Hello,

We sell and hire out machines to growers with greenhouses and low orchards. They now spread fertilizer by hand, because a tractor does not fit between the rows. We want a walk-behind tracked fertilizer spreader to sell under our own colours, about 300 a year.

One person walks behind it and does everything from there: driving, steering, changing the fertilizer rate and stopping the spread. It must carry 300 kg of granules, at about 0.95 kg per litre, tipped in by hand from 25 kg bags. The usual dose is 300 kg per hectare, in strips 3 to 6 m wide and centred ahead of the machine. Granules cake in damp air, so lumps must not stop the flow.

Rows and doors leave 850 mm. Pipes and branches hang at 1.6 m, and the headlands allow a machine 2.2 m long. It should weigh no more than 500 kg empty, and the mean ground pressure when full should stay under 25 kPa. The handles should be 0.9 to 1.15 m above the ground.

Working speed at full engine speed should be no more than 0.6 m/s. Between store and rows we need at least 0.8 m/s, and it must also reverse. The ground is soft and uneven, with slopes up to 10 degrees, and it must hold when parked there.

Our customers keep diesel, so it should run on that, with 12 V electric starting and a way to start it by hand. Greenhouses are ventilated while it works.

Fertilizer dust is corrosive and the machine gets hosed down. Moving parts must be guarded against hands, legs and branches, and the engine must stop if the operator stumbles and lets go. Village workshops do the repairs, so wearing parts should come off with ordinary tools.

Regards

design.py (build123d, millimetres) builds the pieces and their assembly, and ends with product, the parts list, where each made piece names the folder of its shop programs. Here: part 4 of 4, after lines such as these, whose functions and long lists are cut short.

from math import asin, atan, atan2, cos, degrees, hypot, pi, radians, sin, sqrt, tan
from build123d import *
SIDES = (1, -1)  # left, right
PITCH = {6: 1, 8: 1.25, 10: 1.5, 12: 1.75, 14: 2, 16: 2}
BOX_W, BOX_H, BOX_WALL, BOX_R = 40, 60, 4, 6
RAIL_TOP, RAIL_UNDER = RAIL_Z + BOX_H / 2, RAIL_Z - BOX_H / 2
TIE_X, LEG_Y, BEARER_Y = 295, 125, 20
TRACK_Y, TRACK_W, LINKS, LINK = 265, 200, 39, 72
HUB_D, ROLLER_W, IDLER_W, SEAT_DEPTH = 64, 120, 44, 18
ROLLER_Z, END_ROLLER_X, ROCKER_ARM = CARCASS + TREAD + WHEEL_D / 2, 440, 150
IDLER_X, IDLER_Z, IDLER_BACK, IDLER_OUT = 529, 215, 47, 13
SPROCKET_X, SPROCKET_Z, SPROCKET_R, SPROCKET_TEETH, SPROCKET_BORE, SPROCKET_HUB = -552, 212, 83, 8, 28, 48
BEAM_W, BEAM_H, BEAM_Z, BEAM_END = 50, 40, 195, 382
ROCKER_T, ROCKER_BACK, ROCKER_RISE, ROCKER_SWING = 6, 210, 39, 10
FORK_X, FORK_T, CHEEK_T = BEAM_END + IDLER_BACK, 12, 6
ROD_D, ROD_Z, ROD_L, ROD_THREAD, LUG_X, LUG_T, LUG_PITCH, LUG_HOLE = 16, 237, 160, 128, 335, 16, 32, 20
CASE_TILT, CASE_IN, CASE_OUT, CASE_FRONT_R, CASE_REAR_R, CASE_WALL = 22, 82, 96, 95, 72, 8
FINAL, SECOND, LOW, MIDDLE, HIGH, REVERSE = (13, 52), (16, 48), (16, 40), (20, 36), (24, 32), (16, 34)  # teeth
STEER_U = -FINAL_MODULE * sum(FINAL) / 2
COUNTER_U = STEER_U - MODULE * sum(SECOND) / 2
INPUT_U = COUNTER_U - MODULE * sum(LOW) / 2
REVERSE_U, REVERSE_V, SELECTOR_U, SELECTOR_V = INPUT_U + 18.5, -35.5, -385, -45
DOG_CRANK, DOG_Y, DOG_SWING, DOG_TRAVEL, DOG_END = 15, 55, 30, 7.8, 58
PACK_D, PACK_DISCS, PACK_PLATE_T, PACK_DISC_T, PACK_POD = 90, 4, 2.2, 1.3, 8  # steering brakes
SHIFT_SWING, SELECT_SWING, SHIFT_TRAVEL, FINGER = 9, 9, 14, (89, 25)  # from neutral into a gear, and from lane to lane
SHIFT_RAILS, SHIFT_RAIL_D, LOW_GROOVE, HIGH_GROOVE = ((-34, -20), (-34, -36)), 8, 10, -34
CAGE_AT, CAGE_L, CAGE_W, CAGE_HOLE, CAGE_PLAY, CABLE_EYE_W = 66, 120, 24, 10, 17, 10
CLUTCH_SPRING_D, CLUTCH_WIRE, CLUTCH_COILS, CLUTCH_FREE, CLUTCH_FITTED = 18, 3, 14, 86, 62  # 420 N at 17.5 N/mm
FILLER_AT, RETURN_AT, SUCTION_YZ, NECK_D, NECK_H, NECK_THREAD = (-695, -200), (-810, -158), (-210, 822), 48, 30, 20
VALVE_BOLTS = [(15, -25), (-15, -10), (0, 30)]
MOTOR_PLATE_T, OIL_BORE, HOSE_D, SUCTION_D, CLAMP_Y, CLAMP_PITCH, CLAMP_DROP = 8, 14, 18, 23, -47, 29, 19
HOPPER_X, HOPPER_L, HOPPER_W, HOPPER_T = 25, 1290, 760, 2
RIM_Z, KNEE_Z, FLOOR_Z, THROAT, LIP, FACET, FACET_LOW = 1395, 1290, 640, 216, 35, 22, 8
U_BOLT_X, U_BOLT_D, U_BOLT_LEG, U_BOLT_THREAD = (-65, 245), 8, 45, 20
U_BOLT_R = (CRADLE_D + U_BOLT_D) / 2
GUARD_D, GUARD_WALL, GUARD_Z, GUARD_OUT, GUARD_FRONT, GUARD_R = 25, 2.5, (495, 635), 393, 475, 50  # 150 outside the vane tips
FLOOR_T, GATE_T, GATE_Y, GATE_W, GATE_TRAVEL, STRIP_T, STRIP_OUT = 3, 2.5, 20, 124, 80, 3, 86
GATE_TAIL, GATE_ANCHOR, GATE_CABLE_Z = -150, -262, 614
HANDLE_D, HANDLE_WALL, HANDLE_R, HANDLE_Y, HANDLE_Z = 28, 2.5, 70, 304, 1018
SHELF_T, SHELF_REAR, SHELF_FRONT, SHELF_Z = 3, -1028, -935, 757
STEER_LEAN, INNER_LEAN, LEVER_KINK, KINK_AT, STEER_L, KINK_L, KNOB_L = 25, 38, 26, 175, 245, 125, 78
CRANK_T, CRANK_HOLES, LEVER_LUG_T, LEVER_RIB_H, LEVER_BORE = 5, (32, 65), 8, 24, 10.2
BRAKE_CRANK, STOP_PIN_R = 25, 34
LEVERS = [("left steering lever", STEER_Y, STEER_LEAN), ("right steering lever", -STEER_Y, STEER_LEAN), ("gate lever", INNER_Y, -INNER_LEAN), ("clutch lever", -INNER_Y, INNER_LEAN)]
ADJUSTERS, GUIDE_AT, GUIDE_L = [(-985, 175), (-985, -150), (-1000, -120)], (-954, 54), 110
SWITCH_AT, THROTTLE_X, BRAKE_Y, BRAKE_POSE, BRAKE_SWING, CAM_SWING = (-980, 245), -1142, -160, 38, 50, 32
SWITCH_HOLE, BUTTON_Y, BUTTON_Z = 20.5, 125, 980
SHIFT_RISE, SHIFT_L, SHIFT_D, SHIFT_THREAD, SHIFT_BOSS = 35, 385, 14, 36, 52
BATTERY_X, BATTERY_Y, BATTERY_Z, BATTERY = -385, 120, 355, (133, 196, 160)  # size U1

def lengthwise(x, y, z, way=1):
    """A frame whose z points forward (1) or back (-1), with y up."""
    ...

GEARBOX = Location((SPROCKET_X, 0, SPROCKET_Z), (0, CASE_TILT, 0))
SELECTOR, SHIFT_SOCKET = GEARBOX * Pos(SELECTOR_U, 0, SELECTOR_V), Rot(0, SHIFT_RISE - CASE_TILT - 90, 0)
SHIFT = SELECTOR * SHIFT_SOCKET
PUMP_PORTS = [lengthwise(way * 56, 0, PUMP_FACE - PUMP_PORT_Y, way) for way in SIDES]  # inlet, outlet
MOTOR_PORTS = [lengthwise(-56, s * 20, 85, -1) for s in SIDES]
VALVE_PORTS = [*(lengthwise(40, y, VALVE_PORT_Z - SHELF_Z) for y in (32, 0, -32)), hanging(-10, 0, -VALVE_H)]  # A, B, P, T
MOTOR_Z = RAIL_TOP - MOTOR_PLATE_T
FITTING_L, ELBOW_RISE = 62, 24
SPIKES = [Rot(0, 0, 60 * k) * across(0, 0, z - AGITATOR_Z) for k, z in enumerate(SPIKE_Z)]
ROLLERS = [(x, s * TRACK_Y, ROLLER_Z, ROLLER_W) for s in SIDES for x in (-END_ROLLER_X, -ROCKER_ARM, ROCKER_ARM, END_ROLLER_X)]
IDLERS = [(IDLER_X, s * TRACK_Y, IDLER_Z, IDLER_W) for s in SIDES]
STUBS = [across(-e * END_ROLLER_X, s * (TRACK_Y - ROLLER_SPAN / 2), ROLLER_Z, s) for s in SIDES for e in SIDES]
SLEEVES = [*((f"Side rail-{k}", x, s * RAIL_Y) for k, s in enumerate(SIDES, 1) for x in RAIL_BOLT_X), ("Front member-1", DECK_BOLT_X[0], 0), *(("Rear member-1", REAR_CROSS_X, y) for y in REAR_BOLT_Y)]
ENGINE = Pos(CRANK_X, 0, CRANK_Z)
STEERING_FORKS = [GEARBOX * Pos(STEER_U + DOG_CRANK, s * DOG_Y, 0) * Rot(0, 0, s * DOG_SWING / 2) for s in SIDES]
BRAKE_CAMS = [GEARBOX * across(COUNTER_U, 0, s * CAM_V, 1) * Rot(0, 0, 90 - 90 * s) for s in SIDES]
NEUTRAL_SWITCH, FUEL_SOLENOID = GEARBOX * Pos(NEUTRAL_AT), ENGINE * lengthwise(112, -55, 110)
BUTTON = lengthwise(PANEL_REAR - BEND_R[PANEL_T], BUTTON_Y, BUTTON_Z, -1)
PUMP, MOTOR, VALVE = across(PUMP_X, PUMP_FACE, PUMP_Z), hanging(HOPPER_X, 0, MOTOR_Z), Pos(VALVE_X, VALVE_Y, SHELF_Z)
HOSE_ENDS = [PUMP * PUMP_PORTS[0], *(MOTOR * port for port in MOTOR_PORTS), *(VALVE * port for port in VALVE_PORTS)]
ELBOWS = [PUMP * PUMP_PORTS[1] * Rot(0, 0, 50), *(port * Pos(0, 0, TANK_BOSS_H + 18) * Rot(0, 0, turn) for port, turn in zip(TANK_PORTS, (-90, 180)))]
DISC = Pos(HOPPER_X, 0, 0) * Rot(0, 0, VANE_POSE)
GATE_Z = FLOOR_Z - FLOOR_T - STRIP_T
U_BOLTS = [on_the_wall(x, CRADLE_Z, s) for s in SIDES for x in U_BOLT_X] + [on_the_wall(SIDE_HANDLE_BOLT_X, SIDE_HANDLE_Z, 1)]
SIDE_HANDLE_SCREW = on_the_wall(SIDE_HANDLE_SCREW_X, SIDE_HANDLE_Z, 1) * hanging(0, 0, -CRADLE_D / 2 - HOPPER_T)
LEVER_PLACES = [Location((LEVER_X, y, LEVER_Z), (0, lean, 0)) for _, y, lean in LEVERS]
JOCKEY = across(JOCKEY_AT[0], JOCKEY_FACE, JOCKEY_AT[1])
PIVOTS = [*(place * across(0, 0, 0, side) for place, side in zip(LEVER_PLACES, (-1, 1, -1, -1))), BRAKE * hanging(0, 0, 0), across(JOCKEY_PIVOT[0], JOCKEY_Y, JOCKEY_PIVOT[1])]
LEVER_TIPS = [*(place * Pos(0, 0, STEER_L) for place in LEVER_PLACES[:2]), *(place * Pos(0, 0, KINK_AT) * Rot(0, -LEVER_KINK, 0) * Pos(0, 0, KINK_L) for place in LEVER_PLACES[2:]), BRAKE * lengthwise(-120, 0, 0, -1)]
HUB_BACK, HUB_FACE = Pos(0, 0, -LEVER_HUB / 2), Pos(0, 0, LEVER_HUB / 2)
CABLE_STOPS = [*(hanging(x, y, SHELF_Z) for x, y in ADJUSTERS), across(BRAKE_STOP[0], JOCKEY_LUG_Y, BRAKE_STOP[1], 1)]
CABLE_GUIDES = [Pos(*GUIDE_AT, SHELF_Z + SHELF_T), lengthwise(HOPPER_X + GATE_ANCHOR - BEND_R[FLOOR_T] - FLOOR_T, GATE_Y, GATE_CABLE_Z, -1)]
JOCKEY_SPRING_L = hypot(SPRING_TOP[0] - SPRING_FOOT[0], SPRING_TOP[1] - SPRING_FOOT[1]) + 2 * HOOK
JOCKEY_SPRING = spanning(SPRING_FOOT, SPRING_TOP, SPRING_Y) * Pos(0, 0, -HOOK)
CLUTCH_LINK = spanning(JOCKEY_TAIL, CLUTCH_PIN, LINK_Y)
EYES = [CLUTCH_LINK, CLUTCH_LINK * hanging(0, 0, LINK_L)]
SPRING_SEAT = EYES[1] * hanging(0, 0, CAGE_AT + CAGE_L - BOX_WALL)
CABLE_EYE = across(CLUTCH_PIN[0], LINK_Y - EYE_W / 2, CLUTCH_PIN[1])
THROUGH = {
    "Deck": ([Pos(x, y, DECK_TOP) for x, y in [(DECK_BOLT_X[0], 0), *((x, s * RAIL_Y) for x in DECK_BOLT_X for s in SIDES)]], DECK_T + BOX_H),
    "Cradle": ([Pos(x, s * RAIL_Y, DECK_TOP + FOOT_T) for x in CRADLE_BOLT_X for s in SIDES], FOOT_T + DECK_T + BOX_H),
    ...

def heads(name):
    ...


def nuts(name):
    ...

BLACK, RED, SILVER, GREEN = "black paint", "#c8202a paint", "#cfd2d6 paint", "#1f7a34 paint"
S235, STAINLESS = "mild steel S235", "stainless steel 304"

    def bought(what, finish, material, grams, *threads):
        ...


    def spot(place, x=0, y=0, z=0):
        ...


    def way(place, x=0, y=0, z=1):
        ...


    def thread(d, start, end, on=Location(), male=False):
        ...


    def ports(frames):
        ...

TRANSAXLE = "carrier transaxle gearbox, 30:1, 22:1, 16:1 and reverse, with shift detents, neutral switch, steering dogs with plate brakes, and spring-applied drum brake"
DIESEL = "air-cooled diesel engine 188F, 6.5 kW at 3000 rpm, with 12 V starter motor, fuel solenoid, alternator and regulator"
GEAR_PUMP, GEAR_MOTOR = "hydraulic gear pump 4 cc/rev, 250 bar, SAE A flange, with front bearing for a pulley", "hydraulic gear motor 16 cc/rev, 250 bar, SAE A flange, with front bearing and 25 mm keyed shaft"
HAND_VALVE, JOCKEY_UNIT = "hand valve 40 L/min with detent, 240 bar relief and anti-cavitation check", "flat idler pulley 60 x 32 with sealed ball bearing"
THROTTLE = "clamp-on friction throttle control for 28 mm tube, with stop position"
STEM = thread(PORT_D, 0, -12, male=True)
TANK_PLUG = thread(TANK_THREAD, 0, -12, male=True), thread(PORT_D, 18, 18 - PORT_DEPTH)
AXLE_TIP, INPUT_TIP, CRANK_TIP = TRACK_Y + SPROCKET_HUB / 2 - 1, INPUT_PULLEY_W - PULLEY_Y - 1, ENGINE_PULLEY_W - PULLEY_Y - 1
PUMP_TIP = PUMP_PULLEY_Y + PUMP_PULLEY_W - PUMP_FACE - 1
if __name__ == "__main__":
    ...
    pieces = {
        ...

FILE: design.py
        "Crankshaft": bought(DIESEL, "steel", "steel", 14000, thread(8, CRANK_TIP, CRANK_TIP - 24)),
        "Fan housing": bought(DIESEL, GREEN, "steel", 2200),
        "Recoil starter": bought(DIESEL, BLACK, "steel", 1500),
        "Fuel tank": bought(DIESEL, GREEN, "steel", 2500),
        "Fuel cap": bought(DIESEL, "black plastic", "PA6", 60),
        "Tank stay": bought(DIESEL, "zinc steel", "steel", 80),
        "Air cleaner": bought(DIESEL, BLACK, "steel", 1600),
        "Silencer": bought(DIESEL, "zinc steel", "steel", 2800),
        "Decompressor": bought(DIESEL, RED, "steel", 40),
        "Fuel solenoid": bought(DIESEL, "zinc steel", "steel", 130),
        "Travel belt": bought("V-belt A42, 1097 pitch length", "black rubber", "rubber CR", 115),
        "Pump belt": bought("cogged V-belt AX20, 538 pitch length, of a matched pair", "black rubber", "rubber CR", 55),
        "Jockey sleeve": bought(JOCKEY_UNIT, "steel", "steel", 70),
        "Jockey roller": bought(JOCKEY_UNIT, "zinc steel", "steel", 300),
        "Pump": bought(GEAR_PUMP, "aluminium", "aluminium A356", 3000, *ports(PUMP_PORTS)),
        "Pump shaft": bought(GEAR_PUMP, "steel", "steel", 260, thread(8, PUMP_TIP, PUMP_TIP - 24)),
        "Disc motor": bought(GEAR_MOTOR, BLACK, "cast iron", 5200, *ports(MOTOR_PORTS)),
        "Motor shaft": bought(GEAR_MOTOR, "steel", "steel", 650, thread(8, 46, 22)),
        "Valve": bought(HAND_VALVE, BLACK, "cast iron", 4500, *ports(VALVE_PORTS), *(thread(8, 0, -20, Pos(x, y)) for x, y in VALVE_BOLTS)),
        "Valve lever": bought(HAND_VALVE, "blackened steel", "steel", 180),
        "Hose end": bought("straight hose fitting M22 x 1.5 with bonded seal and crimp ferrule", "brass", "steel", 140, STEM),
        "Hose elbow": bought("adjustable elbow hose fitting M22 x 1.5 with seal and crimp ferrule", "brass", "steel", 220, STEM),
        "Suction strainer": bought("in-tank suction strainer M42 x 1.5, 125 micron, 110 cm2", "zinc steel", "steel", 330, *TANK_PLUG),
        "Return filter": bought("in-tank return filter M42 x 1.5, pleated, 25 micron, 430 cm2, with bypass", "zinc steel", "steel", 380, *TANK_PLUG),
        "Oil cap": bought("breather cap M48 x 1.5", "black plastic", "PA6", 60, thread(NECK_D, 0, 16)),
        "Tube plug": bought("ribbed tube plug 48", "black plastic", "LDPE", 15),
        "Post plug": bought("ribbed tube plug 28", "black plastic", "LDPE", 5),
        "Grommet": bought("grommet 20 x 10", "black rubber", "rubber EPDM", 3),
        "Handle grip": bought("handlebar grip 28 x 125", "black rubber", "rubber", 70),
        "Lever grip": bought("tapered lever grip 12 x 78", "black rubber", "rubber", 32),
        "Shift knob": bought("gear knob with M14 insert", "#f06a28 plastic", "PVC", 60, thread(SHIFT_D, -18, 1)),
        "Throttle body": bought(THROTTLE, "black plastic", "PA6-GF30", 70),
        "Throttle lever": bought(THROTTLE, "black plastic", "PA6-GF30", 25),
        "Cable adjuster": bought("Bowden cable adjuster M8 with lock nut", "blackened steel", "steel", 14, thread(8, 0, -22, male=True)),
        "Cable guide": bought("bulkhead end M8 of a push-pull cable, 100 stroke, with swivel sleeve and end rod", "zinc steel", "steel", 45, thread(8, 0, -14, male=True)),
        "Cable eye": bought("Bowden cable eye on a bush 8 x 10", "zinc steel", "steel", 15),
        "Stop button": bought("latching stop button 12 V 10 A, normally closed, with pull-out lanyard key", "red plastic", "PA6", 50, thread(20, 0, -14, male=True)),
        "Key switch": bought("ignition key switch 12 V 30 A, off-on-start", "black plastic", "zinc", 90, thread(20, 0, -14, male=True)),
        "Switch nut": bought("panel nut M20 x 1.5", "zinc steel", "steel", 8, thread(20, 0, 4)),
        "Battery": bought("lead-acid battery U1, 12 V 30 Ah", "black plastic", "PP", 9000),
        "Battery bolt": bought("battery hold-down bolt M6 x 180", "zinc steel", "steel", 42, thread(6, -120, -180, male=True)),
        "Fuse holder": bought("battery terminal clamp with 15 A blade fuse", "red plastic", "PA6", 60),
    }
    for name in ("Side handle bolt", "Guide bolt", "Guide nut", "Agitator bolt", "Agitator nut", "Centre bolt", "Hub bolt", "Vane bolt", "Vane nut", "Hopper nut", "Grid bolt", "Grid nut"):
        pieces[name].update(material=STAINLESS, finish="stainless steel")
    pieces["Tension rod"]["threads"] = [thread(ROD_D, -ROD_L, ROD_THREAD - ROD_L, male=True)]
    pieces["U bolt"]["threads"] = [thread(8, -U_BOLT_LEG, U_BOLT_THREAD - U_BOLT_LEG, Pos(0, leg * U_BOLT_R), male=True) for leg in SIDES]

    # ------------------------------------------------------------ bodies, joins and joints

    X, Y, Z = [1, 0, 0], [0, 1, 0], [0, 0, 1]
    BACK, RIGHT, BELOW = [-1, 0, 0], [0, -1, 0], [0, 0, -1]
    HANDS = [(1, "left", 1), (2, "right", -1)]
    WHEELS = [f"{hand} roller {k}" for _, hand, _ in HANDS for k in (1, 2, 3, 4)] + ["left idler", "right idler"]

    def n(name, *numbers):
        return [f"{name}-{k}" for k in numbers]

    def every(name, count):
        return n(name, *range(1, count + 1))

    def first(*names):
        return [f"{name}-1" for name in names]

    def pair(name, k):
        return n(name, 2 * k - 1, 2 * k)

    def of_wheel(kind, k):
        return f"Roller {kind}-{k}" if k <= 8 else f"Idler {kind}-{k - 8}"

    def rims_of(k):
        return (2 * k - 1, 2 * k) if k <= 8 else (k + 8,)

    def inside_wheel(k):
        return [of_wheel("spacer", k), *pair("Bearing inner", k), *pair("Dirt collar", k)]

    RODS = [*every("Steering lever", 2), *every("Cranked lever", 2), "Brake lever-1"]
    HUBS = ["Lever hub-1", "Lever hub-2", "Friction hub-1", "Lever hub-3", "Friction hub-2"]
    CRANKS = [*every("Lever crank", 3), "Clutch crank-1", "Brake crank-1"]
    LEVER_NAMES = [name for name, _, _ in LEVERS] + ["brake lever"]
    bodies = {
        "frame": ["Side rail-1"],
        **{name: [of_wheel("hub", k), *n("Wheel web", *rims_of(k)), *n("Wheel rim", *rims_of(k)), *pair("Bearing outer", k)] for k, name in enumerate(WHEELS, 1)},
        **{name: [RODS[k - 1], HUBS[k - 1], CRANKS[k - 1], f"Lever grip-{k}"] for k, name in enumerate(LEVER_NAMES, 1)},
        "input": first("Input shaft", "Input pulley", "Pulley washer", "Pulley bolt"),
        "crank": ["Crankshaft-1", "Engine pulley-1", "Pulley washer-2", "Pulley bolt-2"],
        "pump": ["Pump shaft-1", "Pump pulley-1", "Pulley washer-3", "Pulley bolt-3"],
        "cluster": ["Sliding cluster-1"], "countershaft": ["Countershaft-1"], "reverse idler": ["Reverse idler-1"], "steering shaft": ["Steering shaft-1", *every("Brake disc", 2 * PACK_DISCS)],
        "high cluster": ["High cluster-1"], "low fork": ["Low fork-1"], "high fork": ["High fork-1"],
        "shift": ["Selector-1"], "select": first("Selector finger", "Shift lever", "Shift lock nut", "Shift knob"), "brake cam": ["Brake cam-1"], "stop cam": ["Brake cam-2"],
        "jockey arm": [*first("Jockey arm", "Jockey sleeve", "Jockey bolt", "Jockey nut", "Tail bolt", "Tail nut"), "Lever hub-4", "Spring post-2"], "jockey": ["Jockey roller-1"],
        "disc": [*first("Motor shaft", "Disc hub", "Disc", "Centre bolt", "Agitator socket", "Agitator rod", "Agitator bolt", "Agitator nut"),
                 *every("Vane", 4), *every("Vane bolt", 8), *every("Vane nut", 8), *every("Hub bolt", 4), *every("Agitator spike", 3)],
        "gate": ["Gate-1"], "valve lever": ["Valve lever-1"], "throttle": ["Throttle lever-1"],
        "spring cage": [*first("Spring cage", "Cage bolt", "Clutch spring"), "Rod end-2", *n("Rod nut", 2, 3)],
        "clutch rod": [*first("Clutch rod", "Rod end", "Rod nut", "Link washer"), *every("Link nut", 2)],
    }
    bodies["clutch lever"] += first("Crank bolt", "Cable eye", "Link spacer", "Crank nut")
    for k, hand, s in HANDS:
        bodies.update({
            f"{hand} sprocket": [f"Half axle-{k}", f"Sprocket-{k}", f"Axle washer-{k + 4}", f"Axle bolt-{k + 4}"],
            f"{hand} dog": [f"Dog pinion-{k}"], f"{hand} fork": [f"{hand.title()} steering fork-1"],
            f"{hand} rocker": [*pair("Rocker half", k), f"Rocker pin-{k}", *pair("Pin bolt", k), *pair("Roller axle", k), *pair("Roller bolt", 2 * k - 1), *pair("Roller bolt", 2 * k), *inside_wheel(4 * k - 2), *inside_wheel(4 * k - 1)],
            f"{hand} idler slide": [f"Idler slider-{k}", f"Fork base-{k}", f"Tension rod-{k}", f"Idler axle-{k}", *pair("Fork cheek", k), *pair("Idler bolt", k), *inside_wheel(8 + k)],
            f"{hand} tension nut": [f"Tension nut-{2 * k - 1}"], f"{hand} lock nut": [f"Tension nut-{2 * k}"],
        })

    def joined(how, one, *others):
        return [[one, other, how] for other in others]

    joins = [
        *joined("weld", "Rear member-1", "Bearer-1", "Jockey lug-1", "Stop pin-1"), *joined("weld", "Cross member-1", "Bearer-1", "Battery tray-1"), *joined("weld", "Cross member-2", "Battery tray-1", "Hose clamp-1"),
        *joined("weld", "Jockey lug-1", "Spring post-1"), *joined("weld", "Jockey arm-1", "Spring post-2", "Lever hub-4"),
        *joined("weld", "Tank wrap-1", "Tank shell-1", "Filler neck-1", "Port boss-2", "Tank foot-1"), *joined("weld", "Tank shell-1", "Port boss-1"),
        *joined("weld", "Hopper floor-1", "Hopper left-1", "Hopper right-1", "Hopper end-1", "Hopper end-2"),  # TIG; the steel frames are MIG welded
        *joined("weld", "Hopper left-1", "Hopper corner A-1", "Hopper corner B-2"), *joined("weld", "Hopper right-1", "Hopper corner A-2", "Hopper corner B-1"),
        *joined("weld", "Agitator rod-1", *every("Agitator spike", 3)), *joined("weld", "Control panel-1", "Button plate-1", *every("Lever lug", 4)),
        *joined("press", "Side handle-1", "Tube plug-3", "Tube plug-4"), ["Rivet nut-1", "Side handle-1", "crimp"], ["Bush ring-1", "Floor bush-1", "press"],
        ["Throttle body-1", "Handle tube-1", "clamp"], ["Fuse holder-1", "Battery-1", "clamp"],
    ]
    for k, hand, s in HANDS:
        joins += [
            *joined("weld", f"Side rail-{k}", "Rear member-1", "Front member-1", "Motor plate-1", f"Front arm-{k}", *every("Cross member", 3), *pair("Cross sleeve", k)), *joined("weld", f"Front arm-{k}", f"Front socket-{k}"),
            *joined("weld", f"Cross member-{k + 1}", *pair("Leg", k)), *joined("weld", f"Tie-{k}", *pair("Leg", k), *every("Track beam", 2), *n("Roller hanger", k, k + 2)),
            *joined("weld", f"Track beam-{k}", f"Pivot boss-{k}", *pair("Tension lug", k)), *joined("weld", f"Axle plate-{k}", "Cross member-1", f"Leg-{k}"),
            *joined("weld", f"Fork base-{k}", f"Idler slider-{k}", f"Tension rod-{k}", *pair("Fork cheek", k)),
            *joined("weld", f"Cradle tube-{k}", f"Cradle foot-{k}", "Cross tube-1", "Shield-1"), [f"Tube plug-{k}", f"Cradle tube-{k}", "press"],
            *joined("weld", f"Cradle gusset-{k}", f"Cradle tube-{k}", f"Cradle foot-{k}"), [f"Post plug-{k}", f"Handle post-{k}", "press"],
            *joined("weld", f"Hopper end-{k}", f"Hopper corner A-{k}", f"Hopper corner B-{k}"), [*pair("Rocker half", k), "weld"], *joined("press", f"Pivot boss-{k}", *pair("Rocker bush", k)),
            *joined("weld", f"Handle tube-{k}", f"Handle socket-{k}", f"Handle post-{k}", "Control panel-1"), *joined("weld", f"Handle socket-{k}", f"Handle foot-{k}"),
            *joined("weld", f"Handle post-{k}", f"Post bracket-{k}", "Shelf-1"), [f"Handle grip-{k}", f"Handle tube-{k}", "press"],
        ]
    joins += [*joined("weld", "Shield-1", *every("Guard rail", 2)), *([member, f"Crush sleeve-{k}", "weld"] for k, (member, _, _) in enumerate(SLEEVES, 1))]
    for k in range(1, 11):
        joins += [*joined("press", of_wheel("hub", k), *pair("Bearing outer", k)), *(join for j in rims_of(k) for join in joined("weld", f"Wheel web-{j}", of_wheel("hub", k), f"Wheel rim-{j}"))]
    for k, rod in enumerate(RODS, 1):
        joins += [*joined("weld", HUBS[k - 1], rod, CRANKS[k - 1]), [f"Lever grip-{k}", rod, "press"]]

    def joint(name, place, axis=Y, kind="hinge", on="frame", **more):
        return {"name": name, "type": kind, "on": on, "moves": name, "at": list(place), "axis": axis, **more}

    def couple(follows, drive, follower, driver, **how):
        return {"follows": follows, "drive": drive, "between": [follower, driver], **how}

    def pulled(follows, lever, ratio):
        return {"follows": follows, "drive": lever, "ratio": ratio, "cable": True}

    def friction(k):
        return [f"Disc spring-{k}", f"Friction hub-{k}"]  # the springs press the hub on its lining: 4 to 4.5 N m, set by the nut

    STEER_PULL, INNER_SWING, NUT_TURN = -2 * STEER_LEAN, 2 * INNER_LEAN, 360 / PITCH[ROD_D]
    NUT_RANGE = [-IDLER_OUT * NUT_TURN, IDLER_BACK * NUT_TURN]
    joints = [
        joint("disc", (HOPPER_X, 0, MOTOR_Z), Z),
        joint("gate", (HOPPER_X - 65 - GATE_TRAVEL, GATE_Y, GATE_Z), X, "slide", range=[0, GATE_TRAVEL]),
        joint("gate lever", spot(PIVOTS[2]), range=[0, INNER_SWING], holds_by=friction(1)),
        joint("clutch lever", spot(PIVOTS[3]), range=[-INNER_SWING, 0]),  # the clutch spring holds it past centre on its stop; pulled back, it frees the belts and lets the brake on
        joint("brake lever", spot(PIVOTS[4]), BELOW, range=[0, BRAKE_SWING], holds_by=friction(2)),
        *(joint(name, spot(cam, z=CASE_OUT + 33), range=[-CAM_SWING, 0]) for name, cam in zip(("brake cam", "stop cam"), BRAKE_CAMS)),
        joint("jockey arm", spot(PIVOTS[5])), joint("spring cage", spot(EYES[1]), on="clutch lever"),
        joint("clutch rod", spot(SPRING_SEAT, z=-BOX_WALL / 2), way(SPRING_SEAT), "slide", "spring cage", range=[-3, CAGE_PLAY], after={"clutch lever": -INNER_SWING}, holds_by="load"),  # engaged, the belts hold it against the spring
        joint("jockey", spot(JOCKEY, z=18), on="jockey arm"),
        joint("crank", spot(ENGINE)), joint("pump", spot(PUMP)),
        joint("input", spot(GEARBOX, INPUT_U)), joint("countershaft", spot(GEARBOX, COUNTER_U)), joint("steering shaft", spot(GEARBOX, STEER_U)),
        joint("reverse idler", spot(GEARBOX, REVERSE_U, -45, REVERSE_V)),
        joint("cluster", spot(GEARBOX, INPUT_U), RIGHT, "slide", "input", range=[0, 2 * SHIFT_TRAVEL]),
        joint("high cluster", spot(GEARBOX, INPUT_U, -HIGH_GROOVE), RIGHT, "slide", "input", range=[-SHIFT_TRAVEL, SHIFT_TRAVEL]),
        joint("low fork", spot(GEARBOX, INPUT_U + SHIFT_RAILS[0][0], 0, SHIFT_RAILS[0][1]), RIGHT, "slide", range=[0, 2 * SHIFT_TRAVEL]),
        joint("high fork", spot(GEARBOX, INPUT_U + SHIFT_RAILS[1][0], 0, SHIFT_RAILS[1][1]), RIGHT, "slide", range=[-SHIFT_TRAVEL, SHIFT_TRAVEL]),
        joint("shift", spot(SELECTOR), way(GEARBOX, z=-1), range=[0, 2 * SHIFT_SWING], holds_by=["Transaxle case-1", "Selector-1"]),
        joint("select", spot(SELECTOR), on="shift", range=[0, SELECT_SWING], after={"shift": SHIFT_SWING}, holds_by=["Selector-1", "Selector finger-1"]),
        joint("valve lever", spot(VALVE, -54, 9, -78), range=[-20, 0], holds_by=["Valve-1", "Valve lever-1"]),
        joint("throttle", (THROTTLE_X, HANDLE_Y - 36, HANDLE_Z), range=[0, 70], holds_by=["Throttle body-1", "Throttle lever-1"]),
    ]
    couples = [
        couple("steering shaft", "left sprocket", "Dog pinion-1", "Half axle-1", ratio=-FINAL[1] / FINAL[0], unit=True),
        couple("right sprocket", "steering shaft", "Half axle-2", "Dog pinion-2", ratio=-FINAL[0] / FINAL[1], unit=True),
        couple("countershaft", "steering shaft", "Countershaft-1", "Steering shaft-1", ratio=-SECOND[1] / SECOND[0], unit=True),
        couple("reverse idler", "countershaft", "Reverse idler-1", "Countershaft-1", ratio=-REVERSE[1] / REVERSE[0], unit=True),
        couple("input", "countershaft", "Sliding cluster-1", "Countershaft-1", ratio=-LOW[1] / LOW[0], unit=True),
        couple("crank", "input", "Engine pulley-1", "Input pulley-1", belt="Travel belt-1"),
        couple("jockey", "input", "Jockey roller-1", "Input pulley-1", belt="Travel belt-2", crossed=True),  # it runs on the backs of open belts
        couple("pump", "crank", "Pump pulley-1", "Engine pulley-1", belt="Pump belt-1"),
        couple("low fork", "shift", "Low fork-1", "Selector finger-1", ratio=SHIFT_TRAVEL / SHIFT_SWING, unit=True),
        couple("cluster", "low fork", "Sliding cluster-1", "Low fork-1", ratio=1, unit=True),
        couple("high cluster", "high fork", "High cluster-1", "High fork-1", ratio=1, unit=True),
        pulled("gate", "gate lever", GATE_TRAVEL / INNER_SWING),
        pulled("brake cam", "brake lever", -CAM_SWING / BRAKE_SWING),
        pulled("stop cam", "clutch lever", CAM_SWING / INNER_SWING),
    ]
    stops = [{"joint": name, "at": end, "between": [rod, "Control panel-1"]} for (name, _, lean), rod in zip(LEVERS, RODS) for end in (0, -2 * lean)]
    stops += [{"joint": "gate", "at": end, "between": ["Gate-1", "Gate guide-1"]} for end in (0, GATE_TRAVEL)]
    stops += [{"joint": "brake lever", "at": end, "between": ["Brake crank-1", "Stop pin-1"]} for end in (0, BRAKE_SWING)]
    stops.append({"joint": "clutch rod", "at": CAGE_PLAY, "between": ["Link nut-2", "Spring cage-1"]})
    springs = [{"copy": "Jockey spring-1", "from": ["frame", spot(JOCKEY_SPRING)], "to": ["jockey arm", spot(JOCKEY_SPRING, z=JOCKEY_SPRING_L)]},
               {"copy": "Clutch spring-1", "from": ["spring cage", spot(SPRING_SEAT)], "to": ["clutch rod", spot(SPRING_SEAT, z=CLUTCH_FITTED)]}]
    for k, hand, s in HANDS:
        joints += [
            joint(f"{hand} sprocket", (SPROCKET_X, s * TRACK_Y, SPROCKET_Z)),
            joint(f"{hand} steering lever", spot(PIVOTS[k - 1]), range=[STEER_PULL, 0], holds_by="hand"),
            joint(f"{hand} fork", spot(STEERING_FORKS[k - 1], z=90), way(GEARBOX, z=-s), range=[0, DOG_SWING]),
            joint(f"{hand} dog", spot(GEARBOX, STEER_U, s * 30), [0, s, 0], "slide", "steering shaft", range=[0, DOG_TRAVEL]),
            joint(f"{hand} rocker", (0, s * TRACK_Y, BEAM_Z), range=[-ROCKER_SWING, ROCKER_SWING], holds_by="load"),
            joint(f"{hand} idler slide", (BEAM_END, s * TRACK_Y, BEAM_Z), X, "slide", range=[-IDLER_BACK, IDLER_OUT]),
            joint(f"{hand} tension nut", (LUG_X + LUG_T, s * TRACK_Y, ROD_Z), X, range=NUT_RANGE, after={f"{hand} lock nut": NUT_RANGE[0]}),
            joint(f"{hand} lock nut", (LUG_X - LUG_T, s * TRACK_Y, ROD_Z), X, "screw", f"{hand} idler slide", pitch=PITCH[ROD_D], range=[(FORK_X + FORK_T - ROD_L - LUG_X) * NUT_TURN, 0], comes_out=True),
        ]
        couples += [
            pulled(f"{hand} fork", f"{hand} steering lever", DOG_SWING / STEER_PULL),
            couple(f"{hand} dog", f"{hand} fork", f"Dog pinion-{k}", f"{hand.title()} steering fork-1", ratio=DOG_TRAVEL / DOG_SWING, unit=True),
            couple(f"{hand} idler slide", f"{hand} tension nut", f"Tension rod-{k}", f"Tension nut-{2 * k - 1}", ratio=-1 / NUT_TURN),
        ]
        stops += [{"joint": f"{hand} rocker", "at": e * ROCKER_SWING, "between": [f"Rocker half-{2 * k}", f"Track beam-{k}"]} for e in SIDES]
        stops.append({"joint": f"{hand} idler slide", "at": -IDLER_BACK, "between": [f"Fork base-{k}", f"Track beam-{k}"]})
        springs.append({"copy": f"Dog spring-{k}", "from": ["frame", spot(GEARBOX, STEER_U, s * (CASE_IN + PACK_POD))], "to": [f"{hand} dog", spot(GEARBOX, STEER_U, s * DOG_END)]})
    for j, (name, (x, y, z, width)) in enumerate(zip(WHEELS, ROLLERS + IDLERS), 1):
        k, hand, _ = HANDS[y < 0]
        joints.append(joint(name, (x, y, z), on=f"{hand} idler slide" if width == IDLER_W else f"{hand} rocker" if abs(x) == ROCKER_ARM else "frame"))
        couples.append(couple(name, f"{hand} sprocket", f"Wheel rim-{rims_of(j)[0]}", f"Sprocket-{k}", belt=f"Track-{k}"))

    # ------------------------------------------------------------ hoses, control cables and wires

    def cable(d, finish, points, leaves=None, arrives=None, ends=("frame", "frame")):
        """A point is (x, y, z), or (x, y, z, direction) where a clamp or stop guides the cable."""
        guided = {k: Vector(*p[3]) for k, p in enumerate(points) if len(p) > 3}
        points = [Vector(*p[:3]) for p in points]
        runs = [(b - a).normalized() for a, b in zip(points, points[1:])]
        ways = [Vector(*leaves) if leaves else runs[0], *((a + b).normalized() for a, b in zip(runs, runs[1:])), Vector(*arrives) if arrives else runs[-1]]
        ways = [guided.get(k, free) for k, free in enumerate(ways)]
        on = [ends[0], *["frame"] * (len(points) - 2), ends[1]]
        return {"d": d, "finish": finish, "through": [[body, list(p), list(w)] for body, p, w in zip(on, points, ways)]}

    def hose(d, finish, start, end, *points):
        return cable(d, finish, [spot(start, z=FITTING_L), *points, spot(end, z=FITTING_L)], way(start), way(end, z=-1))

    def crank_hole(k, radius):
        return spot(PIVOTS[k] * HUB_FACE, radius, 0, 2.5)

    def control(ends, start, stop, *points):
        return cable(5, "black plastic", [start, (*spot(stop, z=-23), way(stop)), (*spot(stop, z=22), way(stop)), *points], ends=ends)

    def to_cam(side):
        return [(*spot(GEARBOX, COUNTER_U + u, CASE_OUT + 38.5, side * 78), way(GEARBOX, 1, 0, 0)) for u in (-62, -9)]

    ORANGE = "#e8822a rubber"
    outlets = [elbow * lengthwise(0, 0, ELBOW_RISE) for elbow in ELBOWS]
    PLUS, MINUS = ([BATTERY_X - 42, BATTERY_Y + s * 70, BATTERY_Z + BATTERY[2] + 20 + 4 * s] for s in SIDES)
    SWITCH = Pos(*SWITCH_AT, SHELF_Z + SHELF_T - 42)
    # Supply: one rail, 12 V from the 30 Ah battery, charged at 3 A by the engine's alternator and regulator.
    # Starter motor, 100 A: 16 mm2 from battery plus to the solenoid, 16 mm2 back from the crankcase to battery minus.
    # Starter solenoid, 10 A: battery plus, 15 A fuse, key switch (start), neutral switch, solenoid, crankcase, in 2.5 mm2. Regulator: 2.5 mm2 to the fuse.
    # Fuel solenoid, 1 A: fuse, key switch (on), stop button, solenoid, crankcase, in 1.5 mm2.
    # Stop: the key, the button, or its lanyard on the operator's wrist cuts the fuel, and with it tracks and disc. The engine starts only in neutral.
    # The clutch lever stops and brakes the tracks, and the hand valve stops the disc.
    # The gate has a push-pull cable, whose sheath is clamped and whose end rods are guided at both ends; steering and brake cables pull against springs in the transaxle.
    # Oil, 11 L/min: tank, strainer, pump, valve, disc motor, valve, filter, tank.
    # The pressure hoses are compact SAE 100R16 DN10, for 280 bar and bends of R65; the return is thermoplastic DN10, for bends of R50.
    # Spreading takes 3 to 8 N m (20 to 45 bar) and leaves 0.3 to 0.4 kW in the oil; the motor gives 35 N m at 160 bar, to run up and to break lumps.
    cables = [
        hose(SUCTION_D, ORANGE, outlets[1], HOSE_ENDS[0], (-555, -240, 635)),
        hose(HOSE_D, "black rubber", outlets[0], HOSE_ENDS[5], (-841, -338, 490), (-757, -352, 486), (-699, -328, 545), (-719, -289, 628), (-820, -264, 665)),
        hose(HOSE_D, ORANGE, HOSE_ENDS[6], outlets[2], (-959, -203, 498), (-918, -140, 491), (-905, -93, 551), (-944, -121, 670), (-920, -147, 716)),
        *(hose(HOSE_D, "black rubber", HOSE_ENDS[3 + j], HOSE_ENDS[2 - j], (-758, -206 - 24 * j, 667), (-596, -197 - 25 * j, 658), (-468, -150 - 30 * j, 547), (-412 + 12 * j, -68 - 21 * j, 427 - 8 * j),
               *((along - TIE_X, CLAMP_Y + (0.5 - j) * CLAMP_PITCH, RAIL_UNDER - CLAMP_DROP, X) for along in (-22, 22))) for j in (0, 1)),
        *(control((f"{hand} steering lever", f"{hand} fork"), crank_hole(k - 1, CRANK_HOLES[0]), CABLE_STOPS[k - 1],
                  (-990, 15 + 105 * s, 625), (-955, 12 + 50 * s, 530), (-915, 15 + 42 * s, 440), (-850, 42 * s, 396), spot(GEARBOX, COUNTER_U - 50, 14 * s, 102), spot(GEARBOX, COUNTER_U - 8, 14 * s, 102), spot(GEARBOX, COUNTER_U + 20, 14 * s, 102),
                  spot(STEERING_FORKS[k - 1], -10, -41 * s, 102)) for k, hand, s in HANDS),
        cable(5, "black plastic", [crank_hole(2, CRANK_HOLES[1]), *((*spot(CABLE_GUIDES[0], z=z), BELOW) for z in (GUIDE_L + 2, -20)),
                                   (-945, 10, 560), (-925, -12, 450), (-850, -12, 425), (-600, -14, 405), (-475, -16, 392), (-432, -16, 450), (-425, 0, 565),
                                   (*spot(CABLE_GUIDES[1], z=GUIDE_L + 6), X), (HOPPER_X + GATE_TAIL - GATE_TRAVEL - 5, GATE_Y, GATE_CABLE_Z)], ends=("gate lever", "gate")),
        control(("brake lever", "brake cam"), crank_hole(4, BRAKE_CRANK), CABLE_STOPS[3], (-955, 60, 392), (-880, 128, 412), *to_cam(1)),
        control(("clutch lever", "stop cam"), spot(CABLE_EYE, 0, -9, CABLE_EYE_W - 3), CABLE_STOPS[2], (-1008, -70, 620), (-985, 50, 540), (-945, 100, 460), (-915, 150, 370), (-865, 140, 275), *to_cam(-1)),
        cable(5, "black plastic", [(THROTTLE_X + 10, HANDLE_Y - 24, HANDLE_Z - 16), (-1090, 270, 975), (-940, 240, 940), (-850, 120, 925), spot(ENGINE, -76, 80, 290)], arrives=X),
        cable(8, "red plastic", [PLUS, (-432, 175, 610), (-450, 90, 700), spot(ENGINE, 171, 60, 96)], Z, BACK),
        cable(8, "black plastic", [MINUS, (-455, 50, 575), (-510, 50, 570), spot(ENGINE, 92, 50, -70)], Z, BACK),
        cable(4, "red plastic", [(PLUS[0] - 14, PLUS[1] - 24, PLUS[2] - 10), (-490, 110, 535), (-515, 10, 575), spot(ENGINE, 112, -15, -45)], BACK, BACK),
        cable(4, "red plastic", [(PLUS[0] - 14, PLUS[1] - 14, PLUS[2] - 10), (-520, 215, 488), (-700, 225, 484), (-820, 228, 488), (-900, 230, 508), (-972, 240, 600), spot(SWITCH, 4, 0)], BACK, Z),
        cable(4, "black plastic", [spot(SWITCH, -3, -4), (-975, 225, 595), (-925, 190, 490), (-880, 165, 400), (-862, 90, 378), (-850, 25, 380), spot(NEUTRAL_SWITCH, -4, 0, 22)], BELOW, way(NEUTRAL_SWITCH, z=-1)),
        cable(4, "black plastic", [spot(NEUTRAL_SWITCH, 4, 0, 22), (-838, 25, 380), (-850, 90, 376), (-870, 172, 400), (-900, 205, 465), (-865, 214, 495), (-700, 212, 484), (-530, 200, 495), (-485, 150, 600), (-470, 50, 700),
                                   spot(ENGINE, 171, 20, 96)], way(NEUTRAL_SWITCH), BACK),
        cable(4, "black plastic", [spot(SWITCH, -3, 4), (-1015, 262, 690), (-1046, 272, 750), (-1015, 280, 850), (-1030, 240, 895), (-1045, 150, 930), spot(BUTTON, -4, 0, -36)], BELOW, BACK),
        cable(4, "black plastic", [spot(BUTTON, 4, 0, -36), (-1038, 145, 925), (-1022, 238, 888), (-1010, 284, 845), (-1048, 280, 750), (-1005, 280, 640), (-905, 242, 510), (-820, 238, 490), (-700, 235, 484), (-525, 228, 496),
                                   (-476, 165, 610), (-456, 40, 690), (-465, -40, 730), spot(FUEL_SOLENOID, z=44)], X, BACK),
        cable(3, "black plastic", [spot(BUTTON, 0, -10, 11), (-1110, BUTTON_Y, 760), (-1070, BUTTON_Y, 700), (SHELF_REAR - 7, BUTTON_Y, SHELF_Z - 16)], BELOW, X),  # lanyard, stowed on the shelf
        cable(8, "black rubber", [spot(ENGINE, 125, -50, 187), spot(FUEL_SOLENOID, 0, 11, 7)], BELOW, BELOW),  # fuel hose
        cable(6, "steel", [spot(ENGINE, *p) for p in ((95, -55, 130), (60, -66, 205), (56, -62, 340), (54, -30, 405), (52, 8, 416), (52, 30, 386))], Z, BELOW),  # injection pipe
    ]

    # ------------------------------------------------------------ order of assembly

    def put(copies, source=None, travel=80, **more):
        return {"put": [copies] if isinstance(copies, str) else copies, **({"from": source, "travel": travel} if source else {}), **more}

    def group(name, steps, source=None, travel=80, **more):
        return [{"group": name, "steps": steps}, put(f"@{name}", source, travel, **more)]

    def bolts_in(name, numbers=None):
        return [put(f"{name} bolt-{k}", way(place), THROUGH[name][1] + 22) for k, place in enumerate(heads(name), 1) if k in (numbers or [k])]

    def nuts_on(name, numbers=None):
        return [put(f"{name} nut-{k}", way(place), 22) for k, place in enumerate(nuts(name), 1) if k in (numbers or [k])]

    def bolted(name):
        return bolts_in(name) + nuts_on(name)

    def both_sides(name, k, travel=30):
        return [put(copy, source, travel) for copy, source in zip(pair(name, k), (Y, RIGHT))]

    def wheel(k, axle=None):
        steps = [put(of_wheel("hub", k))]
        for j, source in zip(rims_of(k), (Y, RIGHT)):
            steps += [put(f"Wheel web-{j}", source, 40), put(f"Wheel rim-{j}", source, 40)]
        rings = list(zip(pair("Bearing outer", k), pair("Bearing inner", k)))
        steps += [put(list(rings[0]), Y, 30), put(of_wheel("spacer", k), RIGHT, 130), put(list(rings[1]), RIGHT, 30)]
        return steps + [put(axle, Y, 140), *both_sides("Dirt collar", k)] if axle else steps

    def of_unit(unit):
        counts = {"Tank stay": 2, "Dog pinion": 2, "Dog spring": 2, "Half axle": 2, "Axle seal": 2, "Half axle bearing": 4, "Gear shaft bearing": 6, "Brake cam": 2, "Brake disc": 2 * PACK_DISCS, "Brake plate": 2 * PACK_DISCS + 2}
        return [copy for name, piece in pieces.items() if piece.get("bought") == unit for copy in every(name, counts.get(name, 1))]

    # Every bolt in a tapped hole, and the shift knob, goes on with medium threadlocker.
    order = [put("Side rail-1"), put(["Rear member-1", "Front member-1", "Motor plate-1", *every("Cross member", 3)], RIGHT), put("Side rail-2", RIGHT), put("Bearer-1", Z), put("Battery tray-1", BELOW),
             put(every("Crush sleeve", len(SLEEVES)), Z), put(pair("Cross sleeve", 1), Y), put(pair("Cross sleeve", 2), RIGHT),
             put(["Jockey lug-1", "Hose clamp-1", "Stop pin-1"], BELOW), put("Spring post-1", RIGHT, 30), put(every("Leg", 4), BELOW), put(every("Tie", 2), BELOW)]

    for k, hand, s in HANDS:
        out = [0, s, 0]
        order += [put(f"Front arm-{k}", out), put(f"Front socket-{k}", X), put(f"Axle plate-{k}", BACK), put(pair("Roller hanger", k), BELOW)]
        order += group(f"{hand} beam", [put(f"Track beam-{k}"), put(f"Pivot boss-{k}", out, 100), put(pair("Tension lug", k), Z)], out)
    for j, stub in enumerate(STUBS, 1):
        order += [put(f"Stub axle-{j}", way(stub), 30), *(put(f"Axle {name}-{j + 6}", way(stub, z=-1), 30) for name in ("washer", "bolt"))]
    order += [put(of_unit(TRANSAXLE), path=[[-108, 0, 0], [0, 0, -350]]), put(every("Axle shim", 2), BACK, 120), *(step for j in (1, 2, 3, 4) for step in both_sides("Transaxle bolt", j)),
              *(put(copy, RIGHT, 50) for copy in first("Input pulley", "Pulley washer", "Pulley bolt")),
              put(of_unit(GEAR_MOTOR), BELOW, 400), *bolts_in("Motor"),
              *(put(f"Motor nut-{k}", path=[[0, 0, -25], [0, 30 * s, 0], [0, 0, -400]]) for k, _, s in HANDS), put(n("Hose end", 2, 3), BACK, 30),
              *group("jockey", [put("Jockey arm-1"), put(["Lever hub-4", "Spring post-2"], Y, 30), *bolts_in("Jockey"), put(of_unit(JOCKEY_UNIT), RIGHT), *nuts_on("Jockey"), put("Pivot sleeve-4", Y, 30)], Z, 150),
              put("Pivot washer-4", RIGHT, 25), *bolted("Arm pivot"), put("Jockey spring-1", Z), put("Cable adjuster-4", Y, 30), put("Adjuster nut-4", RIGHT, 20),
              *bolts_in("Brake pivot"), put("Friction washer-2", BELOW),
              *group("brake lever", [put(HUBS[4]), put(RODS[4], way(LEVER_TIPS[4])), put(CRANKS[4], BELOW), put("Lever grip-5", way(LEVER_TIPS[4]))], BELOW),
              put("Disc spring-2", BELOW), *nuts_on("Brake pivot")]
    for k, hand, s in HANDS:
        out = [0, s, 0]
        order += [*both_sides("Rocker bush", k), put(f"Rocker pin-{k}", out, 140), *group(f"{hand} rocker", [put(f"Rocker half-{2 * k}"), put(f"Rocker half-{2 * k - 1}", Y)], path=[[0, 0, 150], [0, s * 200, 0]]), *both_sides("Pin bolt", k)]
        for j, roller in ((2 * k - 1, 4 * k - 2), (2 * k, 4 * k - 1)):
            order += [*group(WHEELS[roller - 1], wheel(roller, f"Roller axle-{j}"), BELOW, 160), *both_sides("Roller bolt", j)]
        for j, roller in ((2 * k - 1, 4 * k - 3), (2 * k, 4 * k)):  # the sprocket runs between the rear roller's rims, and goes on with it
            inner, outer = pair("Dirt collar", roller)[::-s]
            order += [put(inner, out, 140), {"group": WHEELS[roller - 1], "steps": wheel(roller)}, put([f"@{WHEELS[roller - 1]}", *[f"Sprocket-{k}"] * (j % 2)], out, 160),
                      *(put(copy, out, 30) for copy in (outer, f"Axle washer-{j}", f"Axle bolt-{j}"))]
        order += [put(f"Tension nut-{2 * k - 1}", out), *group(f"{hand} idler fork", [put(f"Fork base-{k}"), put(f"Tension rod-{k}", BACK, 30), put(f"Idler slider-{k}", BACK), *both_sides("Fork cheek", k)], X, 280),
                  put(f"Tension nut-{2 * k}", BACK, 60), *group(f"{hand} idler", wheel(8 + k, f"Idler axle-{k}"), X, 200), *both_sides("Idler bolt", k),
                  put(f"Axle washer-{k + 4}", out), put(f"Axle bolt-{k + 4}", out), put(f"Track-{k}", in_place="wound")]
    order += [
        *group("power unit", [
            put("Engine bed-1"), put(of_unit(DIESEL), Z), put(every("Slot washer", 4), BELOW), *bolted("Engine"), *(put(copy, RIGHT) for copy in ("Engine pulley-1", "Pulley washer-2", "Pulley bolt-2"))], Z, 200),
        *bolted("Bed"), put(every("Travel belt", 2), in_place="wound"),
        *group("pump set", [
            put("Pump bracket-1"), put(of_unit(GEAR_PUMP), RIGHT, 120), *bolted("Pump"),
            *(put(copy, Y) for copy in ("Pump pulley-1", "Pulley washer-3", "Pulley bolt-3")), put("Hose end-1", X, 30), put("Hose elbow-1", BACK, 30)], path=[[0, 0, 8], [0, -250, 0]]),
        put("Belt cover-1", BELOW, 300), put(n("Slot washer", 5, 6), BELOW, 30), *bolted("Bracket"), put(every("Pump belt", 2), in_place="wound"),
        put("Belt hood-1", path=[[0, 0, 315], [0, -400, 0]]), *(put(f"Hood bolt-{k}", path=[[0, 0, 20], [-150 * e, 0, 0], [0, 0, 700]]) for k, e in enumerate(SIDES, 1)),
        *group("oil tank", [put("Tank wrap-1"), put("Tank shell-1", RIGHT, 160), put("Filler neck-1", Z), put("Port boss-1", X), put(["Port boss-2", "Tank foot-1"], BELOW),
                            put("Suction strainer-1", X, 130), put("Return filter-1", BELOW, 170), put("Hose elbow-2", X, 30), put("Hose elbow-3", BELOW, 30), put("Oil cap-1", Z)], Z, 300),
        put(every("Tank bolt", 2), BELOW, 30),
        put("Battery-1", Z, 200), put("Battery strap-1", Z), *bolted("Battery"), put("Fuse holder-1", Z), put("Deck-1", Z, 100), *bolted("Deck"),
        put("Disc hub-1", Z), *group("disc", [put("Disc-1"), put(every("Vane", 4), Z), *bolted("Vane")], Z), put("Centre bolt-1", Z), put("Agitator socket-1", Z), put(every("Hub bolt", 4), Z),
        *group("cradle", [put("Cradle tube-1"), put("Cross tube-1", RIGHT), put("Cradle tube-2", RIGHT), put(every("Cradle foot", 2), BELOW), put(every("Cradle gusset", 2), X, 130),
                          put("Shield-1", BACK, 200), put(every("Guard rail", 2), X, 160),
                          put(every("Tube plug", 2), X)], Z, 200),
        *(put(f"Cradle bolt-{k}", path=[[0, 0, 95], [28, 0, 0], [0, 70 * s, 0], [0, 0, 300]]) for k, _, s in HANDS), *bolts_in("Cradle", [3, 4]), *nuts_on("Cradle"),
        *group("hopper", [
            put("Hopper floor-1"), put("Hopper left-1", Y), put("Hopper right-1", RIGHT), put("Hopper end-1", X), put("Hopper end-2", BACK),
            *(put(f"Hopper corner {kind}-{k}", [e, e * hand, 0]) for kind, hand in (("A", 1), ("B", -1)) for k, e in enumerate(SIDES, 1)),
            put("Floor bush-1", Z), put("Bush ring-1", BELOW, 30),
            put(every("Gate guide", 2), BELOW), put("Gate-1", BELOW), put(every("Gate keeper", 2), BELOW), *bolted("Guide")], path=[[0, 0, 100], [150, 0, 0], [0, 0, 400]]),
        put("Cable guide-2", path=[[-75, 0, 0], [0, -400, 0]]), put("Adjuster nut-6", path=[[14, 0, 0], [0, 0, -20], [110, 0, 0], [0, 400, 0]]), put("Grommet-1", BACK, 65),
        *group("side handle", [put("Side handle-1"), put("Rivet nut-1", way(SIDE_HANDLE_SCREW), 20), put("Tube plug-3", X), put("Tube plug-4", BACK)], Y), put("Side handle bolt-1", way(SIDE_HANDLE_SCREW), 30),
        *(step for k, place in enumerate(U_BOLTS, 1) for step in (put(f"U bolt-{k}", way(place), 75), put(f"Backing plate-{k}", way(place, z=-1), 25), put(pair("Hopper nut", k), way(place, z=-1), 25))),
        *group("agitator", [put("Agitator rod-1"), *(put(f"Agitator spike-{k}", way(DISC * spike), 110) for k, spike in enumerate(SPIKES, 1))], Z, 900), *bolted("Agitator"),
        put("Hopper grid-1", Z, 500), *bolted("Grid"),
    ]
    handlebar = [put("Control panel-1"), put(["Button plate-1", *every("Lever lug", 4)], BELOW), put(every("Handle tube", 2), BELOW), put(every("Handle post", 2), BELOW), put("Shelf-1", BELOW, 380), put(every("Handle socket", 2), BELOW, 110),
                 put(["Handle foot-1", "Post bracket-1"], RIGHT), put(["Handle foot-2", "Post bracket-2"], Y)]
    for k, j in ((2, 2), (4, 3), (3, None), (1, 1)):
        face = way(PIVOTS[k - 1])
        lever = [put(HUBS[k - 1]), put(RODS[k - 1], way(LEVER_PLACES[k - 1])), put(CRANKS[k - 1], face)]
        moves = [[-145, 0, -220] if k < 3 else [-160, 0, -200], [-300, 0, 0]]
        if j:
            handlebar += [*group(LEVER_NAMES[k - 1], [*lever, put(f"Pivot sleeve-{j}", way(PIVOTS[k - 1], z=-1))], path=moves), put(f"Pivot washer-{j}", face, 20), *bolts_in("Pivot", [j]), *nuts_on("Pivot", [j])]
        else:
            handlebar += [*group(LEVER_NAMES[k - 1], lever, path=moves, turn={"at": spot(PIVOTS[2]), "axis": Y, "angle": INNER_SWING}),
                          put("Friction washer-1", BELOW, 60), *bolts_in("Gate pivot"), put("Disc spring-1", face, 22), *nuts_on("Gate pivot")]
        handlebar.append(put(f"Lever grip-{k}", way(LEVER_TIPS[k - 1])))
    handlebar += [put(every("Cable adjuster", 3), path=[[0, 0, -70], [-200, 0, 0]]), put(every("Adjuster nut", 3), Z, 30),
                  put("Cable guide-1", path=[[0, 0, 16], [200, 0, 0]]), put("Adjuster nut-5", BELOW, 30),
                  put(of_unit(HAND_VALVE), BELOW, 100), put(every("Valve bolt", 3), Z, 30), put(n("Hose end", 4, 5, 6), X, 30), put("Hose end-7", BELOW, 30),
                  put("Key switch-1", Z, 60), put("Switch nut-1", BELOW, 50), put("Stop button-1", BACK, 50), put("Switch nut-2", X, 40),
                  put(of_unit(THROTTLE), BACK, 180), put(every("Handle grip", 2), BACK, 130), put(every("Post plug", 2), BELOW)]
    order += [*group("handlebar", handlebar, path=[[0, 0, 300], [-700, 0, 0]]), *bolts_in("Foot"),
              *(put(pair("Foot nut", k), path=[[0, -16 * s, 0], [0, 0, -70], [0, 200 * s, 0]]) for k, _, s in HANDS), *bolted("Post"),
              *group("spring cage", [put("Spring cage-1"), put("Cage bolt-1", path=[way(EYES[1], z=52), [0, -40, 0]]), *(put(copy, way(CLUTCH_LINK), 60) for copy in ("Rod nut-3", "Rod nut-2", "Rod end-2"))], BACK, 200),
              put(["Link spacer-1", "Crank nut-1", "Cable eye-1"], BACK, 200), *bolts_in("Crank"), put("Clutch spring-1", RIGHT, 40),
              *group("clutch link", [put("Clutch rod-1"), put("Link nut-2", way(CLUTCH_LINK), 130), *(put(copy, way(EYES[1]), 40) for copy in first("Rod nut", "Rod end"))], path=[[0, 0.8, 0], way(CLUTCH_LINK, z=-620)]),
              *(put(copy, path=[way(CLUTCH_LINK, z=lift), [0, -40, 0], [-400, 0, 0]]) for copy, lift in (("Link washer-1", 17), ("Link nut-1", 15))),
              put("Tail bolt-1", path=[[0, 50, 0], [0, 0, 200], [-400, 0, 0]]), *nuts_on("Tail"),
              put("Shift gate-1", BACK), *bolted("Shift gate"), put("Shift lock nut-1", way(SHIFT), 30), put("Shift lever-1", way(SHIFT), 220), put("Shift knob-1", way(SHIFT))]

    def under_way(seconds):
        return {"left sprocket": 160 * seconds, "roll": SPROCKET_TEETH * LINK * 160 * seconds / 360, "disc": 720 * seconds}

    PAYLOAD = 300
    product = {
        "name": "Walk-behind tracked fertilizer spreader",
        "yearly": 300,
        "pieces": pieces,
        "bodies": bodies,
        "joins": joins,
        "joints": joints,
        "couples": couples,
        "followers": [{"joint": "high fork", "between": ["High fork-1", "Selector finger-1"], "pushed": True}],
        "stops": stops,
        "loops": [{"between": ["clutch rod", "jockey arm"], "at": spot(EYES[0]), "axis": Y}],
        "springs": springs,
        "rolls": {"along": X, "wheels": []},
        "cables": cables,
        "order": order,
        "drives": [
            {"joint": "left sprocket", "by": ["Engine block-1", "Crankshaft-1"], "rated": 440, "peak": 900, "speed": 300, "brake": True},
            {"joint": "disc", "by": ["Disc motor-1", "Motor shaft-1"], "rated": 35, "peak": 52, "speed": 3900},
        ],
        "tools": [{"on": "Hopper floor-1", "at": [HOPPER_X, 0, 1100], "payload_kg": PAYLOAD}],
        "carries": [{"on": ["Hopper left-1", "Hopper right-1", "Hopper end-1", "Hopper end-2"], "newtons": PAYLOAD * 9.81}],
        "show": [
            {"move": {"gate lever": INNER_SWING, "throttle": 50}, "seconds": 0.7},
            {"move": {"valve lever": -20, **under_way(1)}, "seconds": 1, "steady": True},
            {"move": {"gate lever": 0, **under_way(2)}, "seconds": 1, "steady": True},
            {"move": under_way(3.5), "seconds": 1.5, "steady": True},
            {"move": {"gate lever": INNER_SWING, **under_way(4.5)}, "seconds": 1, "steady": True},
            {"move": {"left steering lever": STEER_PULL, "right steering lever": STEER_PULL, "clutch lever": -INNER_SWING, "valve lever": 0}, "seconds": 0.6},
            {"move": {"left steering lever": 0, "right steering lever": 0, "shift": SHIFT_SWING, "brake lever": BRAKE_SWING, "throttle": 0}, "seconds": 0.6},
        ],
        "spec": {"size": [1960, 2 * GUARD_OUT, RIM_Z], "grams": 475000, "volts": 12},
    }
